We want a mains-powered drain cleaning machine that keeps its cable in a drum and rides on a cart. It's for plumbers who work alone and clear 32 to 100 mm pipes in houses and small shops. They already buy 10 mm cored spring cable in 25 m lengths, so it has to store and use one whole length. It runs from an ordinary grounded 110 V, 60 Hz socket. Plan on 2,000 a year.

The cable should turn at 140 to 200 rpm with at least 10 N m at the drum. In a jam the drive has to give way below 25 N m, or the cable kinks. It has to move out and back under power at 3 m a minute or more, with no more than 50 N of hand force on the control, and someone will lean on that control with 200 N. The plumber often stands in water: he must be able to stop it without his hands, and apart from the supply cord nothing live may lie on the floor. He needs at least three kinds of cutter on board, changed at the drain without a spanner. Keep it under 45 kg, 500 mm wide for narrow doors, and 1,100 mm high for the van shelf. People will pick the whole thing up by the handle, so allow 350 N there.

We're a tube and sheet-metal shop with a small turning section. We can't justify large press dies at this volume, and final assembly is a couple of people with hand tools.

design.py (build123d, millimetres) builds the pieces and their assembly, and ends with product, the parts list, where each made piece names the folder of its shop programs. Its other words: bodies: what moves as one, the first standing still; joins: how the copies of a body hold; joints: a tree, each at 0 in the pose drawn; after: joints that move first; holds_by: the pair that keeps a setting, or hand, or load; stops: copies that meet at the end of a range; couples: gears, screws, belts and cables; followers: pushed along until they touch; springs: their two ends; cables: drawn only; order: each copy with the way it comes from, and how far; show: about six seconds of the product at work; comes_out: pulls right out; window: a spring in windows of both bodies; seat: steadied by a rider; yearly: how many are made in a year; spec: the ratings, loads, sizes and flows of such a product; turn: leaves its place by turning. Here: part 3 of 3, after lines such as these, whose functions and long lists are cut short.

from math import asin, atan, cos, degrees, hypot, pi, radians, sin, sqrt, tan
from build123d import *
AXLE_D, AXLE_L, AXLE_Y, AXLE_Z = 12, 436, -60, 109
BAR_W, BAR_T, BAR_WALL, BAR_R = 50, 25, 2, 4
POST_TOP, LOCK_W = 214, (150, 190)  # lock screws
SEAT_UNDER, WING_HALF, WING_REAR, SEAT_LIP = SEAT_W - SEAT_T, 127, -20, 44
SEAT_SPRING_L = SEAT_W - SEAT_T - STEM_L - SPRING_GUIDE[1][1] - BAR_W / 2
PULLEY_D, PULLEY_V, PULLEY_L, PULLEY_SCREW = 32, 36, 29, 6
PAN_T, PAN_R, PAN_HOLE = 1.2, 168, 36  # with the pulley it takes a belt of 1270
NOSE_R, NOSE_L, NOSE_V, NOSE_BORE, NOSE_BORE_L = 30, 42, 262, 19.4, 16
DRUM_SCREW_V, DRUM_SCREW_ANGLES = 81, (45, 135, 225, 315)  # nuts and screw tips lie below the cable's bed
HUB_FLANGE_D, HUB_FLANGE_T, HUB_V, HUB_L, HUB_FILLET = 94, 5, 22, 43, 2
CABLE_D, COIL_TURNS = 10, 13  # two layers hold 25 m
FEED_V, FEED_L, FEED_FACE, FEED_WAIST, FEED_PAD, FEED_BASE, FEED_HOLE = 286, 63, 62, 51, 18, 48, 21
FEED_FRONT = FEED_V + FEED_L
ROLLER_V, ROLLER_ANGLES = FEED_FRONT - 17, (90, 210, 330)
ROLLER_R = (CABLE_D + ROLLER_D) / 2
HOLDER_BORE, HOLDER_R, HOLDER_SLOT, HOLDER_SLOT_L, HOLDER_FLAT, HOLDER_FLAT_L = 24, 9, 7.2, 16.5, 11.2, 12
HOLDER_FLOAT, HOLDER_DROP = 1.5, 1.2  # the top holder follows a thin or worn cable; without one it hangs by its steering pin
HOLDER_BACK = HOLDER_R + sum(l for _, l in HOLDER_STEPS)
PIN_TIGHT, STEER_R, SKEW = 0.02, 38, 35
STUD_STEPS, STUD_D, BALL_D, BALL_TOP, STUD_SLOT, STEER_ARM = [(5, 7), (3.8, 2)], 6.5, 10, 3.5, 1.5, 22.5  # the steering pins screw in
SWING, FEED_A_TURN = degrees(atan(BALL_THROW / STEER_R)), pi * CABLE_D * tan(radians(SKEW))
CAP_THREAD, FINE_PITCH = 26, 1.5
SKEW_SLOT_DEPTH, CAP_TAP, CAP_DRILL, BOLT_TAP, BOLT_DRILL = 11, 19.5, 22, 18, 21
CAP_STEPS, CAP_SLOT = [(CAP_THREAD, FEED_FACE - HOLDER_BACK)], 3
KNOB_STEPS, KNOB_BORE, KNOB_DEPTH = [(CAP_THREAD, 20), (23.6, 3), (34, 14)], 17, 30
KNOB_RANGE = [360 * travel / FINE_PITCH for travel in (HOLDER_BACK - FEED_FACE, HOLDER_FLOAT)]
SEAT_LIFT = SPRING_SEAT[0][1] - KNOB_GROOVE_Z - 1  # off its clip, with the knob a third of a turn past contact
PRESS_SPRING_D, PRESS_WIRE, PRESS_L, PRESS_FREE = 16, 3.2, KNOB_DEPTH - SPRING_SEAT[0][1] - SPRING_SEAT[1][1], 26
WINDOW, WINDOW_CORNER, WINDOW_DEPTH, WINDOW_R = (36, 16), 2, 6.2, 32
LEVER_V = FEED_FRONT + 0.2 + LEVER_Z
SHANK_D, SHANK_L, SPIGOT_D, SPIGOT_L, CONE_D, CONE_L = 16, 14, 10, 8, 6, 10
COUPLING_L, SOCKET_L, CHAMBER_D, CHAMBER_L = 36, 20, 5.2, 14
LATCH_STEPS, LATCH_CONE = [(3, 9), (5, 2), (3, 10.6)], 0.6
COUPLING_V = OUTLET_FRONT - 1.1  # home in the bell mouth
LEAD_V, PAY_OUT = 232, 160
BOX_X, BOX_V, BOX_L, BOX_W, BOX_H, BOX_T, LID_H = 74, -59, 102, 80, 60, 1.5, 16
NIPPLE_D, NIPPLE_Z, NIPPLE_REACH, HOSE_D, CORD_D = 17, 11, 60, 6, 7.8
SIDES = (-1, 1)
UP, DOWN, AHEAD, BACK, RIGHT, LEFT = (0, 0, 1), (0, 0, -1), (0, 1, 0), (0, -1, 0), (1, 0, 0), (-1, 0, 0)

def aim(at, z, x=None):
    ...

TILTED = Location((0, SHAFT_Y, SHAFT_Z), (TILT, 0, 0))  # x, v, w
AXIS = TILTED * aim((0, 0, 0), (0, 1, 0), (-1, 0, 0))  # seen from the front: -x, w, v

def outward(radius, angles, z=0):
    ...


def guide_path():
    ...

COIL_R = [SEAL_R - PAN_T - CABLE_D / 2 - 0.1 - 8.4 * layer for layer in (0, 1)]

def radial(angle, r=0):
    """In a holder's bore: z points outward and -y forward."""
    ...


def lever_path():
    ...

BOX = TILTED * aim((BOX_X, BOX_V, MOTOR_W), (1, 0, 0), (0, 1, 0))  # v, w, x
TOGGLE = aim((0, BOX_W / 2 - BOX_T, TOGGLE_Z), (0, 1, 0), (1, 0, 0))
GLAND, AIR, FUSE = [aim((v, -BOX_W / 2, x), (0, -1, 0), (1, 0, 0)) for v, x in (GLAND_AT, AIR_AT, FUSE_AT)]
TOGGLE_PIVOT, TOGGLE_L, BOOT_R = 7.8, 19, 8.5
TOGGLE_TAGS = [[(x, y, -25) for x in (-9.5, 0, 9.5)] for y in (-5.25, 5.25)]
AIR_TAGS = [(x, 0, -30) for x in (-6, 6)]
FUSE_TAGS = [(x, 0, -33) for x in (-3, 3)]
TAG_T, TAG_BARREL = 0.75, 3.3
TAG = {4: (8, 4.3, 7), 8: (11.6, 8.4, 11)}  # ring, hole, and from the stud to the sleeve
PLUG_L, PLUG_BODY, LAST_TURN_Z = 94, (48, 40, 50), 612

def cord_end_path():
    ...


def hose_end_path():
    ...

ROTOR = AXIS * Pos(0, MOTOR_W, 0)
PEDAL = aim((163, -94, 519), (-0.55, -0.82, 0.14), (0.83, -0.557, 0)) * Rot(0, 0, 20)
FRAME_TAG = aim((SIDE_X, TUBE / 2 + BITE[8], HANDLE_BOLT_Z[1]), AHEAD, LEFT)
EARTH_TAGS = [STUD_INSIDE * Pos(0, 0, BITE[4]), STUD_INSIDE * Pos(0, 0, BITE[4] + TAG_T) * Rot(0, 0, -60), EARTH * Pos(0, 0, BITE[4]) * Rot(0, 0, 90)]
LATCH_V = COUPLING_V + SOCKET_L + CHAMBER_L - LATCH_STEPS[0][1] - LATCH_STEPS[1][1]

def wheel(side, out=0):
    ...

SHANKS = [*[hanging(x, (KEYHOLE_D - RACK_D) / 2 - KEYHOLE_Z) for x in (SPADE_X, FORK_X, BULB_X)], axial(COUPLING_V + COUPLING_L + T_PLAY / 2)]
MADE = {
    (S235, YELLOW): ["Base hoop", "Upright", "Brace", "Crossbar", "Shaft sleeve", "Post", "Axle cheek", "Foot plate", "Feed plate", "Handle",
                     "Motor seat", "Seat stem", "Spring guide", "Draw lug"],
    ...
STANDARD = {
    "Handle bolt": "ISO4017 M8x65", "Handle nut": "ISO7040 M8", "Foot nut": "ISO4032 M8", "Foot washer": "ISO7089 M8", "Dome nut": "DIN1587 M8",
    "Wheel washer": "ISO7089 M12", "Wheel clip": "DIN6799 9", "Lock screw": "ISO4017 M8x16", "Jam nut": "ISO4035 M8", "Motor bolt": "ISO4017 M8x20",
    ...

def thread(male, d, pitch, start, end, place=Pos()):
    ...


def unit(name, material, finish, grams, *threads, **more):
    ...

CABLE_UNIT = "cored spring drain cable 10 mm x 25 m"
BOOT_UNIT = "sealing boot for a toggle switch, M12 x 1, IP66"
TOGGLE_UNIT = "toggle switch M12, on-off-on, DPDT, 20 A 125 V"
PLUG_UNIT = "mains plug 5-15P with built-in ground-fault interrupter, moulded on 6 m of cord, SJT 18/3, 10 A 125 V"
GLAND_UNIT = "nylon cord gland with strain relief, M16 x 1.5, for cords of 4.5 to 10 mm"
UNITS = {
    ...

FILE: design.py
    "Cable lead": unit(CABLE_UNIT, "spring steel", "blackened steel", 70),
    "Lever pin": unit("slotted spring pin ISO 8752 4 x 24, heavy duty", "spring steel", "blackened steel", 1.5),
    "Grommet": unit("rubber grommet for a 12 mm hole, 12 x 8, 1.5 mm panel", "rubber", "black rubber", 0.9, flexible=True),
    "Toggle switch": unit(TOGGLE_UNIT, "thermoset plastic", "black plastic", 25, thread(True, 12, 1, 0.5, 12)),
    "Toggle lever": unit(TOGGLE_UNIT, "brass", "nickel", 6),
    "Toggle boot": unit(BOOT_UNIT, "rubber CR", "black rubber", 2, thread(False, 12, 1, 5.6, 12.2)),
    "Boot stem": unit(BOOT_UNIT, "rubber CR", "black rubber", 0.8),
    "Corner seal": unit("polyurethane seam sealant", "rubber", "black rubber", 0.8),
    "Switch nut": unit("panel nut M12 x 1", "brass", "blackened steel", 1.1, thread(False, 12, 1, 0, 2.5)),
    "Air switch": unit("air switch, diaphragm type, momentary, 16 A 250 V, M12 x 1", "PA6", "black plastic", 25, thread(True, 12, 1, -BOX_T, 7)),

    "Fuse holder": unit("panel fuse holder M12 x 1 with a slow fuse 5 x 20, 6.3 A 250 V", "thermoset plastic", "black plastic", 6, thread(True, 12, 1, -10, 0)),
    "Cord gland": unit(GLAND_UNIT, "PA6", "black plastic", 6, thread(True, 16, 1.5, -8, 0)),
    "Gland nut": unit("gland locknut M16 x 1.5", "PA6", "black plastic", 1.3, thread(False, 16, 1.5, 0, 5)),
    "Earth tag": unit("earth ring tag M4 with its sleeve, crimped, to 1.5 mm2", "copper, tinned", "tin", 0.8),
    "Frame tag": unit("earth ring tag M8 with its sleeve, crimped, to 1.5 mm2", "copper, tinned", "tin", 1.2),
    "Cord end": unit(PLUG_UNIT, "PVC", "black plastic", 6),
    "Hose end": unit("PVC air hose 6 x 3.6, 3 m", "PVC", "black plastic", 5, flexible=True),
    "Plug": unit(PLUG_UNIT, "PVC", "black plastic", 110),

    "Plug blade": unit(PLUG_UNIT, "brass", "nickel", 1.4),
    "Plug pin": unit(PLUG_UNIT, "brass", "nickel", 3),
    "Pedal rivet": unit("brass eyelet rivet 4 x 8", "brass", "brass", 0.7, set=True),
}

PLANNED = {
    "Feed housing": [thread(False, CAP_THREAD, FINE_PITCH, -CAP_TAP, 0, radial(a, FEED_FACE)) for a in ROLLER_ANGLES],
    "Roller holder": [thread(False, 5, 0.8, -HOLDER_FLAT, HOLDER_FLAT, aim((0, 0, STEER_R), BACK))],
    "Steering pin": [thread(True, 5, 0.8, 0, STUD_STEPS[0][1])],
    **{name: [thread(True, CAP_THREAD, FINE_PITCH, 0, steps[0][1])] for name, steps in (("Holder cap", CAP_STEPS), ("Pressure knob", KNOB_STEPS))},
}


def n(name, count):
    return [f"{name}-{k + 1}" for k in range(count)]


def one(*names):
    return [f"{name}-1" for name in names]


def at(place, *point):
    return (place * Pos(*point)).position


def way(place, *direction):
    return at(place, *direction) - place.position


def put(copies, source=None, travel=40, **more):
    return {"put": copies.split(", ") if isinstance(copies, str) else copies, **({"from": source, "travel": travel} if source else {}), **more}


def lead(d, finish, *points):
    """A wire through (body, point) pairs, heading from each point's neighbour to the next."""
    spots = [Vector(p) for _, p in points]
    ways = [(b - a).normalized() for a, b in zip([spots[0], *spots], [*spots[1:], spots[-1]])]
    return {"d": d, "finish": finish, "through": [[body, spot, heading] for (body, _), spot, heading in zip(points, spots, ways)]}


def wire(colour, *points):
    return lead(2, f"{colour} plastic", *[("seat", at(BOX, *p)) for p in points])


FORE, AFT, RISE, SINK = way(TILTED, *AHEAD), way(TILTED, *BACK), way(TILTED, *UP), way(TILTED, *DOWN)
SPOKES = [way(AXIS * radial(a), *UP) for a in ROLLER_ANGLES]
RIM_WAYS = [way(AXIS * place, *UP) for place in outward(0, DRUM_SCREW_ANGLES)]
ROLLERS = (1, 2, 3)
SHIMS = [n("Roller shim", 6)[2 * k - 2:2 * k] for k in ROLLERS]
CUTTERS = dict(zip(one("Spade blade", "Fork blade", "Bulb auger", "Funnel auger"), ["Spade shank-1", *n("Cutter shank", 3)]))
RACKED = [*CUTTERS.items()][:3]
POLE_L, POLE_N = [[at(TOGGLE, *tag) for tag in pole] for pole in TOGGLE_TAGS]
CORD_END, AIR_IN, AIR_OUT = at(GLAND, 0, 0, -10), *[at(AIR, *tag) for tag in AIR_TAGS]
FUSE_OUT, FUSE_IN = [at(FUSE, *tag) for tag in FUSE_TAGS]
CORD_EARTH, MOTOR_EARTH, FRAME_EARTH = [at(place, TAG[4][2] + 9, 0, TAG_BARREL / 2) for place in EARTH_TAGS]
CORD_TURNS = [p for right, left, middle in ((596, 622, 612), (646, 648, 628), (626, 635, 620))
              for p in ((179, -25, right), (152, -6, right + 4), (0, -19, middle), (-152, -6, left + 4), (-176, -25, left),
                        (-152, -44, left - 4), (0, -29, middle - 2), (152, -44, right - 4))]

product = {
    "name": "Drum drain cleaning machine",
    "yearly": 2000,
    "pieces": {
        **{name: {"folder": name.lower().replace(" ", "_"), "material": material, "finish": finish, **({"threads": PLANNED[name]} if name in PLANNED else {})}
           for (material, finish), names in MADE.items() for name in names},
        **{name: {"bought": size} for name, size in STANDARD.items()},
        **UNITS,
    },
    "bodies": {
        "frame": ["Base hoop-1"],
        "left wheel": ["Tyre-1", "Wheel centre-1"],
        "right wheel": ["Tyre-2", "Wheel centre-2"],
        "seat": [*one("Motor seat", "Seat stem", "Spring guide", "Motor", "Rating plate", "Draw stud", "Stud nut", "Draw nut", "Belt guard",
                      "Spade shank", "Spade blade", "Fork blade", "Bulb auger", "Cutter rack", "Rack clip", "Rack washer", "Rack screw", "Clip screw",
                      "Pin key", "Switch box", "Grommet", "Box lid", "Lid gasket", "Toggle switch", "Toggle guard", "Toggle boot", "Air switch",
                      "Cord gland", "Gland nut", "Fuse holder", "Earth screw", "Earth nut"),
                 *n("Motor screw", 7), *n("Motor bolt", 3), *n("Motor washer", 4), *n("Motor nut", 4), *n("Guard screw", 2), *n("Guard nut", 2),
                 *n("Cutter shank", 2), *n("Switch nut", 3), *n("Earth tag", 3), *n("Corner seal", 4),
                 *[copy for name in ("Box screw", "Box washer", "Lid screw", "Lid washer", "Lid nut", "Earth washer") for copy in n(name, 2)]],
        "toggle": one("Toggle lever", "Boot stem"),
        "rotor": one("Motor shaft", "Pulley", "Pulley screw"),
        "drum": [*one("Drum back", "Drum front", "Drum hub", "Anchor plate", "Cable clamp", "Clamp screw", "Cable coil", "Drum seal", "Drain plug"),
                 *n("Drum screw", 4), *n("Drum nut", 4), *n("Hub bush", 2), *n("Hub screw", 6), *n("Hub nut", 6), *n("Anchor screw", 2)],
        "guide": one("Guide tube", "Guide collar", "Collar screw"),
        "cable": one("Cable lead", "Cable coupling", "Pin spring"),
        "cutter": ["Cutter shank-3", "Funnel auger-1"],
        "latch": ["Coupling pin-1"],
        "lever": one("Steering plate", "Feed lever", "Lever pin", "Lever grip"),
        "knob": one("Pressure knob", "Knob clip"),
        "plunger": ["Spring seat-1"],
        **{f"holder {k}": [f"Roller holder-{k}", f"Roller pin-{k}", f"Roller ring-{k}", *shims, f"Steering pin-{k}"] for k, shims in zip(ROLLERS, SHIMS)},
        **{f"roller {k}": [f"Feed roller-{k}"] for k in ROLLERS},
    },
    "joins": [
        # MIG welds
        *[[f"{a}-{k}", b, "weld"] for k in (1, 2) for a, b in (
            ("Upright", "Base hoop-1"), ("Brace", "Base hoop-1"), ("Brace", f"Upright-{k}"), ("Brace", "Crossbar-1"),
            ("Weld nut", "Post-1"), ("Cord hook", "Handle-1"))],
        *[[cheek, b, "weld"] for cheek, k in zip(n("Axle cheek", 4), (1, 2, 1, 2)) for b in ("Base hoop-1", f"Upright-{k}", f"Foot plate-{k}")],
        *[[*one(a, b), "weld"] for a, b in (("Shaft sleeve", "Crossbar"), ("Post", "Crossbar"), ("Draw lug", "Post"), ("Feed plate", "Base hoop"),
                                            ("Seat stem", "Motor seat"), ("Spring guide", "Seat stem"))],
        *[[blade, shank, "braze"] for blade, shank in CUTTERS.items()],
        # thread locker
        *[[screw, f"{nut}-1", "glue"] for name, count, nut in (("Holder cap", 2, "Feed housing"), ("Anchor screw", 2, "Cable clamp"), ("Clamp screw", 1, "Cable clamp"),
                                                               ("Pulley screw", 1, "Pulley"), ("Collar screw", 1, "Guide collar"), ("Rack screw", 1, "Motor seat"),
                                                               ("Clip screw", 1, "Motor seat"), ("Feed bolt", 2, "Feed housing")) for screw in n(name, count)],
        *[[f"Steering pin-{k}", f"Roller holder-{k}", "glue"] for k in ROLLERS],
        *[[screw, nut, "glue"] for screw, nut in zip(n("Drum screw", 4), n("Drum nut", 4))],
        *[[nut, "Drum back-1", "press"] for nut in n("Drum nut", 4)], *[[nut, "Switch box-1", "press"] for nut in n("Lid nut", 2)],
        *[[plug, tube, "press"] for plug, tube in zip(n("Tube plug", 4), n("Upright", 2) + ["Handle-1"] * 2)],
        *[[bush, "Drum hub-1", "press"] for bush in n("Hub bush", 2)],
        ["Guide bush-1", "Feed housing-1", "press"],
        *[[f"Roller pin-{k}", f"{seat}-{k}", "press"] for seat in ("Roller holder", "Roller ring") for k in ROLLERS],
        ["Stop pin-1", "Feed housing-1", "press"], ["Lever pin-1", "Steering plate-1", "press"], ["Lever grip-1", "Feed lever-1", "press"],
        ["Boot stem-1", "Toggle lever-1", "press"],
        ["Cable coupling-1", "Cable lead-1", "crimp"], ["Pedal bulb-1", "Pedal base-1", "glue"],
        ["Lid gasket-1", "Box lid-1", "glue"], *[[bead, "Switch box-1", "glue"] for bead in n("Corner seal", 4)],
        *[[shank, "Cutter rack-1", "linked"] for _, shank in RACKED], ["Pin key-1", "Cutter rack-1", "rests"],
        ["Cord end-1", "Handle-1", "tie"], ["Hose end-1", "Pedal bulb-1", "glue"],
    ],
    "joints": [
        *[{"name": name, "type": "hinge", "on": "frame", "moves": name, "at": wheel(s).position, "axis": RIGHT} for name, s in (("left wheel", -1), ("right wheel", 1))],
        {"name": "tension", "type": "slide", "on": "frame", "moves": "seat", "at": at(TILTED, 0, 0, POST_TOP), "axis": RISE,
         "range": [POST_TOP - SEAT_UNDER, 0], "holds_by": ["Lock screw-1", "Seat stem-1"]},
        {"name": "toggle", "type": "hinge", "on": "seat", "moves": "toggle", "at": at(BOX * TOGGLE, 0, 0, TOGGLE_PIVOT), "axis": RIGHT, "range": [-13, 13],
         "holds_by": ["Toggle lever-1", "Toggle switch-1"]},
        {"name": "motor", "type": "hinge", "on": "seat", "moves": "rotor", "at": ROTOR.position, "axis": FORE},
        {"name": "drum", "type": "hinge", "on": "frame", "moves": "drum", "at": at(AXIS, 0, 0, HUB_V), "axis": FORE},
        {"name": "guide", "type": "hinge", "on": "drum", "moves": "guide", "at": at(AXIS, 0, 0, NOSE_V), "axis": FORE},
        # the first stretch of the 25 m that the cable pays out before its anchor stops it; the rollers' pinch holds it anywhere
        {"name": "pay out", "type": "slide", "on": "drum", "moves": "cable", "at": at(AXIS, 0, 0, ROLLER_V), "axis": FORE, "range": [0, PAY_OUT],
         "holds_by": ["Feed roller-1", "Cable lead-1"]},
        {"name": "latch", "type": "slide", "on": "cable", "moves": "latch", "at": at(AXIS, 0, 0, LATCH_V), "axis": FORE,
         "range": [COUPLING_V + SOCKET_L - LATCH_V, 0]},
        {"name": "cutter", "type": "slide", "on": "cable", "moves": "cutter", "at": SHANKS[3].position, "axis": RISE, "range": [0, SHANK_D], "comes_out": True,
         "after": {"latch": COUPLING_V + SOCKET_L - LATCH_V}, "holds_by": ["Coupling pin-1", "Cutter shank-3"]},
        {"name": "lever", "type": "hinge", "on": "frame", "moves": "lever", "at": at(AXIS, 0, 0, LEVER_V), "axis": FORE, "range": [-SWING, SWING]},
        {"name": "pressure", "type": "screw", "on": "frame", "moves": "knob", "at": at(AXIS * radial(90, HOLDER_BACK), 0, 0, 0), "axis": SINK,
         "pitch": FINE_PITCH, "range": KNOB_RANGE, "comes_out": True},  # backed off half a turn, it frees the cable
        {"name": "plunger", "type": "slide", "on": "knob", "moves": "plunger", "at": at(AXIS * radial(90, HOLDER_BACK), 0, 0, 0), "axis": RISE,
         "range": [-SEAT_LIFT, HOLDER_FLOAT]},
        {"name": "skew 1", "type": "turn-slide", "on": "frame", "moves": "holder 1", "at": at(AXIS * radial(90), 0, 0, STEER_R), "axis": RISE,
         "range": {"turn": [-SKEW, SKEW], "slide": [0, HOLDER_FLOAT]}},
        *[{"name": f"skew {k}", "type": "hinge", "on": "frame", "moves": f"holder {k}", "at": at(AXIS * radial(a), 0, 0, STEER_R), "axis": spoke, "range": [-SKEW, SKEW]}
          for k, a, spoke in [*zip(ROLLERS, ROLLER_ANGLES, SPOKES)][1:]],
        *[{"name": f"roller {k}", "type": "hinge", "on": f"holder {k}", "moves": f"roller {k}", "at": at(AXIS * radial(a), 0, 0, ROLLER_R), "axis": FORE}
          for k, a in zip(ROLLERS, ROLLER_ANGLES)],
    ],
    "stops": [
        {"joint": "tension", "at": POST_TOP - SEAT_UNDER, "between": ["Motor seat-1", "Post-1"]},
        {"joint": "tension", "at": 0, "between": ["Pulley-1", "Belt-1"]},
        {"joint": "pay out", "at": 0, "between": ["Cable coupling-1", "Outlet collar-1"]},
        {"joint": "pressure", "at": KNOB_RANGE[1], "between": ["Pressure knob-1", "Roller holder-1"]},
        {"joint": "plunger", "at": -SEAT_LIFT, "between": ["Spring seat-1", "Knob clip-1"]},
        {"joint": "latch", "at": 0, "between": ["Coupling pin-1", "Cable coupling-1"]},
        {"joint": "latch", "at": COUPLING_V + SOCKET_L - LATCH_V, "between": ["Coupling pin-1", "Cable lead-1"]},
        *[{"joint": "lever", "at": s * SWING, "between": ["Steering plate-1", "Stop pin-1"]} for s in SIDES],
    ],
    "couples": [
        {"follows": "drum", "drive": "motor", "between": ["Drum back-1", "Pulley-1"], "belt": "Belt-1"},
        *[{"follows": joint, "drive": "lever", "ratio": -1.82, "between": [pin, "Steering plate-1"]}
          for joint, pin in zip(("skew 1.turn", "skew 2", "skew 3"), n("Steering pin", 3))],
        {"follows": "guide", "drive": "pay out", "ratio": -degrees(1 / COIL_R[1]), "cable": True},
        *[{"follows": f"roller {k}", "drive": "drum", "between": [f"Feed roller-{k}", "Cable lead-1"], "friction": True} for k in ROLLERS],
    ],
    "followers": [
        {"joint": "skew 1.slide", "between": ["Feed roller-1", "Cable lead-1"], "toward": -1},
        {"joint": "plunger", "between": ["Spring seat-1", "Roller holder-1"], "toward": -1},
    ],
    "springs": [
        {"copy": "Seat spring-1", "from": ["frame", at(TILTED, 0, 0, BAR_W / 2)], "to": ["seat", at(TILTED, 0, 0, BAR_W / 2 + SEAT_SPRING_L)]},
        {"copy": "Pressure spring-1", "from": ["plunger", at(AXIS * radial(90), 0, 0, HOLDER_BACK + KNOB_DEPTH - PRESS_L)], "to": ["knob", at(AXIS * radial(90), 0, 0, HOLDER_BACK + KNOB_DEPTH)]},
        {"copy": "Centring spring-1", "from": ["frame", at(AXIS, -WINDOW[0] / 2, -WINDOW_R, FEED_FRONT + 0.1)],
         "to": ["lever", at(AXIS, WINDOW[0] / 2, -WINDOW_R, FEED_FRONT + 0.1)], "window": True},
        {"copy": "Pin spring-1", "from": ["cable", at(AXIS, 0, 0, COUPLING_V + SOCKET_L)], "to": ["latch", at(AXIS, 0, 0, LATCH_V + LATCH_STEPS[0][1])]},
    ],
    "cables": [
        # the drain cable, from the coil through the guide tube
        lead(CABLE_D, "blackened steel", ("guide", at(AXIS, -146, -30, 80)), ("guide", at(AXIS, -128, -69, 80)),
             *[("guide", at(AXIS, guide_path() @ (k / 8))) for k in range(8, 2, -1)], ("cable", at(AXIS, 0, 0, LEAD_V))),
        lead(CORD_D, "black plastic", *[("seat", at(BOX * GLAND, 0, 0, z)) for z in (-10, 26)],
             *[("frame", at(TILTED, *p)) for p in ((104, -30, 233), (120, -10, 246), (130, 6, 280))],
             *[("frame", p) for p in ((162, 26, 478), (180, 2, 515), (182, -6, 565), *CORD_TURNS, (186, -28, 636), (150, 2, 630), (0, -11, 620), (-110, -10, LAST_TURN_Z), cord_end_path() @ 0)]),
        lead(1.5, "black plastic", *[("frame", (k / 2, -21 + 15 * cos(k), 620 + 15 * sin(k))) for k in range(9)]),
        # the air hose
        lead(HOSE_D, "black plastic", *[("seat", at(BOX * AIR, 0, 0, z)) for z in (10, 20)],
             *[("frame", p) for p in ((114, -10, 392), (122, -38, 392), (142, -55, 406), (148, -50, 450), (166, -46, 505), (186, -26, 570), (176, 0, 612), (150, 6, 616), hose_end_path() @ 0)]),
        lead(1.5, "black plastic", *[("frame", (158 + k / 4 + 19 * cos(k), -31 + 21 * sin(k), 505 + k / 2)) for k in range(8)]),  # a tie takes the hose's pull
        # live through the fuse, the air switch and one pole to either winding; neutral through the other pole
        wire("black", CORD_END, (4, -18, 14), (-22, -6, 15), FUSE_IN),
        wire("black", FUSE_OUT, (-34, 0, 30), (-26, -4, 38), AIR_IN),
        wire("black", AIR_OUT, (-2, 2, 40), POLE_L[1]),
        wire("red", POLE_L[0], (-8, 4, 18), (-2, 0, 5), (-2, 0, -8)),
        wire("yellow", POLE_L[2], (8, 4, 18), (2, 0, 5), (2, 0, -8)),
        wire("white", CORD_END, (14, -4, 18), POLE_N[1]),
        wire("white", POLE_N[0], (0, 7, 17), POLE_N[2]),
        wire("white", POLE_N[0], (-4, 6, 12), (0, 2, 5), (0, 2, -8)),
        # earth to its stud, and on to the motor and the frame; serrated washers cut through the paint
        wire("green", CORD_END, (36, -10, 14), CORD_EARTH),
        wire("green", MOTOR_EARTH, (40, 20, 22), (18, 6, 10), (0, -2, 6), (0, -2, -8)),
        lead(2, "green plastic", ("seat", at(BOX, FRAME_EARTH)), ("seat", at(BOX, 58, -34, 40)), ("frame", (126, 34, 420)), ("frame", (122, 18, 400)),
             ("frame", at(FRAME_TAG, TAG[8][2] + 9, 0, TAG_BARREL / 2))),
    ],
    "order": [
        {"group": "A-frame", "steps": [put("Crossbar-1"), put("Shaft sleeve-1", FORE), put("Post-1", RISE), put(n("Weld nut", 2), RIGHT), put("Draw lug-1", LEFT),
                                       put("Brace-1", LEFT), put("Brace-2", RIGHT)]},
        put("Base hoop-1"), put(n("Upright", 2), UP), put("@A-frame", UP, 60), put("Feed plate-1", RISE),
        put(n("Foot plate", 2), DOWN), put("Axle cheek-1, Axle cheek-2", LEFT), put("Axle cheek-3, Axle cheek-4", RIGHT),
        {"group": "handle", "steps": [put("Handle-1"), put(n("Cord hook", 2), AHEAD), put("Tube plug-3, Tube plug-4", DOWN)]},
        put("Tube plug-1, Tube plug-2", UP),
        *[{"group": f"{end} foot {k}", "steps": [put(f"{end} foot-{k}, {end} stud-{k}"), put(f"Foot nut-{first + k}", UP, 60)]}
          for end, first in (("Rear", 0), ("Front", 2)) for k in (1, 2)],
        *[put(f"@{end} foot {k}", DOWN, 50) for end in ("Rear", "Front") for k in (1, 2)],
        put("Foot nut-5, Foot nut-6", path=[[0, 0, 12], [0, -3, 0], [0, -90, 0]]), put(n("Foot washer", 2), UP), put(n("Dome nut", 2), UP),
        put("Axle-1", RIGHT, AXLE_L),
        *[put(copies, side, 70) for k, side in ((1, LEFT), (2, RIGHT)) for copies in (f"Wheel washer-{k}", f"Tyre-{k}, Wheel centre-{k}", f"Wheel washer-{k + 2}")],
        put(n("Wheel clip", 2), path=[[0, 0, -16], [0, 0, -1]]),
        {"group": "drum front", "steps": [put("Drum front-1"), put("Guide tube-1", AFT, 250), put("Guide collar-1", FORE, 60), put("Collar screw-1", LEFT)]},
        {"group": "pan", "steps": [put("Drum back-1"), *[put(nut, path=[-out * 10, FORE * 30]) for nut, out in zip(n("Drum nut", 4), RIM_WAYS)],
                                   put("Drain plug-1", AFT), put("Drum seal-1", FORE)]},
        {"group": "drum", "steps": [
            put("Drum hub-1"), put("Hub bush-1", AFT), put("Hub bush-2", FORE), put("@pan", AFT, 90), put(n("Hub screw", 6), AFT), put(n("Hub nut", 6), FORE, 70),
            put("Drum shaft-1", AFT, 70), put("Shim-1", FORE), put("Circlip-1", FORE), put("Anchor plate-1", AFT), put("Cable clamp-1", FORE, 70),
            put(n("Anchor screw", 2), AFT), put("@drum front", FORE, 110),
            *[put(screw, out) for screw, out in zip(n("Drum screw", 4), RIM_WAYS)]]},
        put("@drum", path=[FORE * 57, RISE * 420]), put("Shaft nut-1", AFT),
        {"group": "seat", "steps": [put("Motor seat-1"), put("Seat stem-1", SINK), put("Spring guide-1", SINK)]},
        put("Seat spring-1", RISE, 200), put("@seat", RISE, 180),
        {"group": "box", "steps": [
            put("Switch box-1"), *[put(bead, in_place="poured") for bead in n("Corner seal", 4)],
            put("Lid nut-1", path=[SINK * 8, [30, 0, 0]]), put("Lid nut-2", path=[RISE * 8, [30, 0, 0]]), put("Grommet-1", RIGHT),
            put("Toggle switch-1, Toggle lever-1", path=[SINK * 33, [70, 0, 0]]), put("Toggle guard-1", RISE),
            put("Switch nut-1", RISE), put("Toggle boot-1, Boot stem-1", RISE), put("Cord gland-1", SINK), put("Gland nut-1", path=[RISE * 10, [70, 0, 0]]),
            put("Fuse holder-1", SINK), put("Switch nut-3", path=[RISE * 38, [70, 0, 0]]), put("Air switch-1", path=[RISE * 19, [70, 0, 0]]), put("Switch nut-2", SINK),
            *[put(copy, FORE) for copy in ("Earth washer-2", "Earth tag-3", "Earth screw-1")],
            *[put(copy, path=[AFT * 12, [70, 0, 0]]) for copy in ("Earth washer-1", "Earth tag-1", "Earth tag-2", "Earth nut-1")]]},
        {"group": "motor", "steps": [
            put([*one("Motor", "Motor shaft", "Rating plate"), *n("Motor screw", 7)]), put("Pulley-1", FORE), put("Pulley screw-1", LEFT),
            put("@box", RIGHT), put(n("Box washer", 2), RIGHT, 70), put(n("Box screw", 2), RIGHT, 70)]},
        put("@motor", RISE, 120),
        *[put([f"{name}-{k}" for k in pair], path=[[side * 60, 0, 0], AFT * 150]) for name in ("Motor washer", "Motor nut") for pair, side in (((1, 2), -1), ((3, 4), 1))],
        put(n("Motor bolt", 3), SINK), put("Stud nut-1", LEFT, 80), put("Draw stud-1", SINK, 70), put("Draw nut-1", SINK),
        put(n("Jam nut", 2), RIGHT), put(n("Lock screw", 2), RIGHT),
        put("Belt-1", in_place="wound"),  # the endless belt passes over the drum before the feed closes the way
        {"group": "lever", "steps": [put("Steering plate-1"), put("Feed lever-1", RIGHT), put("Lever pin-1", FORE), put("Lever grip-1", way(AXIS, lever_path() % 1), 90)]},
        *[{"group": f"holder {k}", "steps": [put(f"Roller holder-{k}"), put([f"Feed roller-{k}", f"Roller ring-{k}"], -spoke), put(shims, -spoke),
                                             put(f"Roller pin-{k}", FORE)]} for k, spoke, shims in zip(ROLLERS, SPOKES, SHIMS)],
        {"group": "knob", "steps": [put(copy, SINK) for copy in one("Pressure knob", "Pressure spring", "Spring seat", "Knob clip")]},
        {"group": "feed", "steps": [
            put("Feed housing-1"), put("Guide bush-1", AFT), *[put(f"@holder {k}", spoke, 60) for k, spoke in zip(ROLLERS, SPOKES)], put(n("Steering pin", 3), FORE),
            put("Holder cap-1", SPOKES[1]), put("Holder cap-2", SPOKES[2]), put("@knob", RISE),
            put("Stop pin-1", FORE), put("Centring spring-1", FORE), put("@lever", FORE), put("Outlet collar-1", FORE), put(n("Outlet washer", 3), FORE),
            put(n("Outlet screw", 3), FORE, 50)]},
        put("@feed", FORE, 80), put(n("Feed washer", 2), AFT, 25), put(n("Feed bolt", 2), AFT, 30),

        {"group": "funnel auger", "steps": [put("Cutter shank-3"), put("Funnel auger-1", FORE)]},
        # the cable goes in tail first, through feed and guide tube, and is clamped through a window of the drum
        put("Cable coil-1", in_place="wound"), put("Clamp screw-1", FORE, 180),

        {"group": "cable end", "steps": [put("Cable coupling-1"), put("Coupling pin-1", AFT), put("Pin spring-1", AFT), put("Cable lead-1", AFT)]},
        put("@cable end", FORE, 190), put("@funnel auger", RISE, aside={"Coupling pin-1": AFT * 3}),
        put("Belt guard-1", RISE, 160), put(n("Guard screw", 2), RISE), put(n("Guard nut", 2), SINK),
        *[{"group": blade[:-2], "steps": [put(shank), put(blade, DOWN)]} for blade, shank in RACKED],
        {"group": "rack", "steps": [put("Cutter rack-1"), *[put(tool, LEFT, 150) for tool in ("@Bulb auger", "@Fork blade", "@Spade blade", "Pin key-1")]]},
        put("@rack", AFT, 60), put("Rack washer-1", SINK, 15), put("Rack screw-1", SINK, 15), put("Rack clip-1", LEFT), put("Clip screw-1", SINK),
        put("@handle", BACK, 200), put(n("Handle washer", 4), BACK), put(n("Handle bolt", 4), BACK, 70),
        *[put(copies, path=[[0, 16, 0], [side * 60, 0, 0]]) for copies, side in (
            ("Handle washer-5, Handle washer-6", -1), ("Handle nut-1, Handle nut-2", -1),
            ("Handle washer-7, Handle washer-8", 1), ("Frame tag-1", 1), ("Handle nut-3, Handle nut-4", 1))],
        put([*one("Cord end", "Plug", "Plug pin"), *n("Plug blade", 2)], in_place="wound"),
        {"group": "lid", "steps": [put("Box lid-1"), put("Lid gasket-1", LEFT)]},
        put("@lid", path=[[3, 0, 0], AFT * 120]), *[put(f"Lid {name}-{k}", side, 20) for k, side in ((1, RISE), (2, SINK)) for name in ("washer", "screw")],
        {"group": "pedal", "steps": [put("Pedal base-1"), put("Pedal bulb-1", way(PEDAL, *UP)), put(n("Pedal rivet", 3), way(PEDAL, *UP))]},
        put("@pedal", (1, -1, 0), 100), put("Hose end-1", in_place="wound"),
    ],
    "show": [
        {"move": {"toggle": 13}, "seconds": 0.5},
        {"move": {"motor": 3600, "lever": -SWING}, "seconds": 0.5, "steady": True},
        {"move": {"motor": 14400, "pay out": 30 * PULLEY_D / (2 * PAN_R) * FEED_A_TURN}, "seconds": 2, "steady": True},
        {"move": {"motor": 18000, "lever": SWING}, "seconds": 0.5, "steady": True},
        {"move": {"motor": 28800, "pay out": 0}, "seconds": 2, "steady": True},
        {"move": {"lever": 0, "toggle": 0}, "seconds": 0.5},
    ],
    "spec": {
        "volts": 110, "watts": 410, "grams": 35000,
        "work": [{"drive": "motor", "by": "motor", "out": "drum", "newtons": 12000, "rated": 1380}],
        "loads": [{"on": "Handle-1", "newtons": 350, "way": UP}, {"joint": "lever", "newtons": 200}, {"joint": "drum", "newton_metres": 25}],
        "flows": [{"of": "air", "bar": 0.6, "in": at(PEDAL, 0, 0, 15), "out": hose_end_path() @ 0.04, "bore": 3}],
    },
}
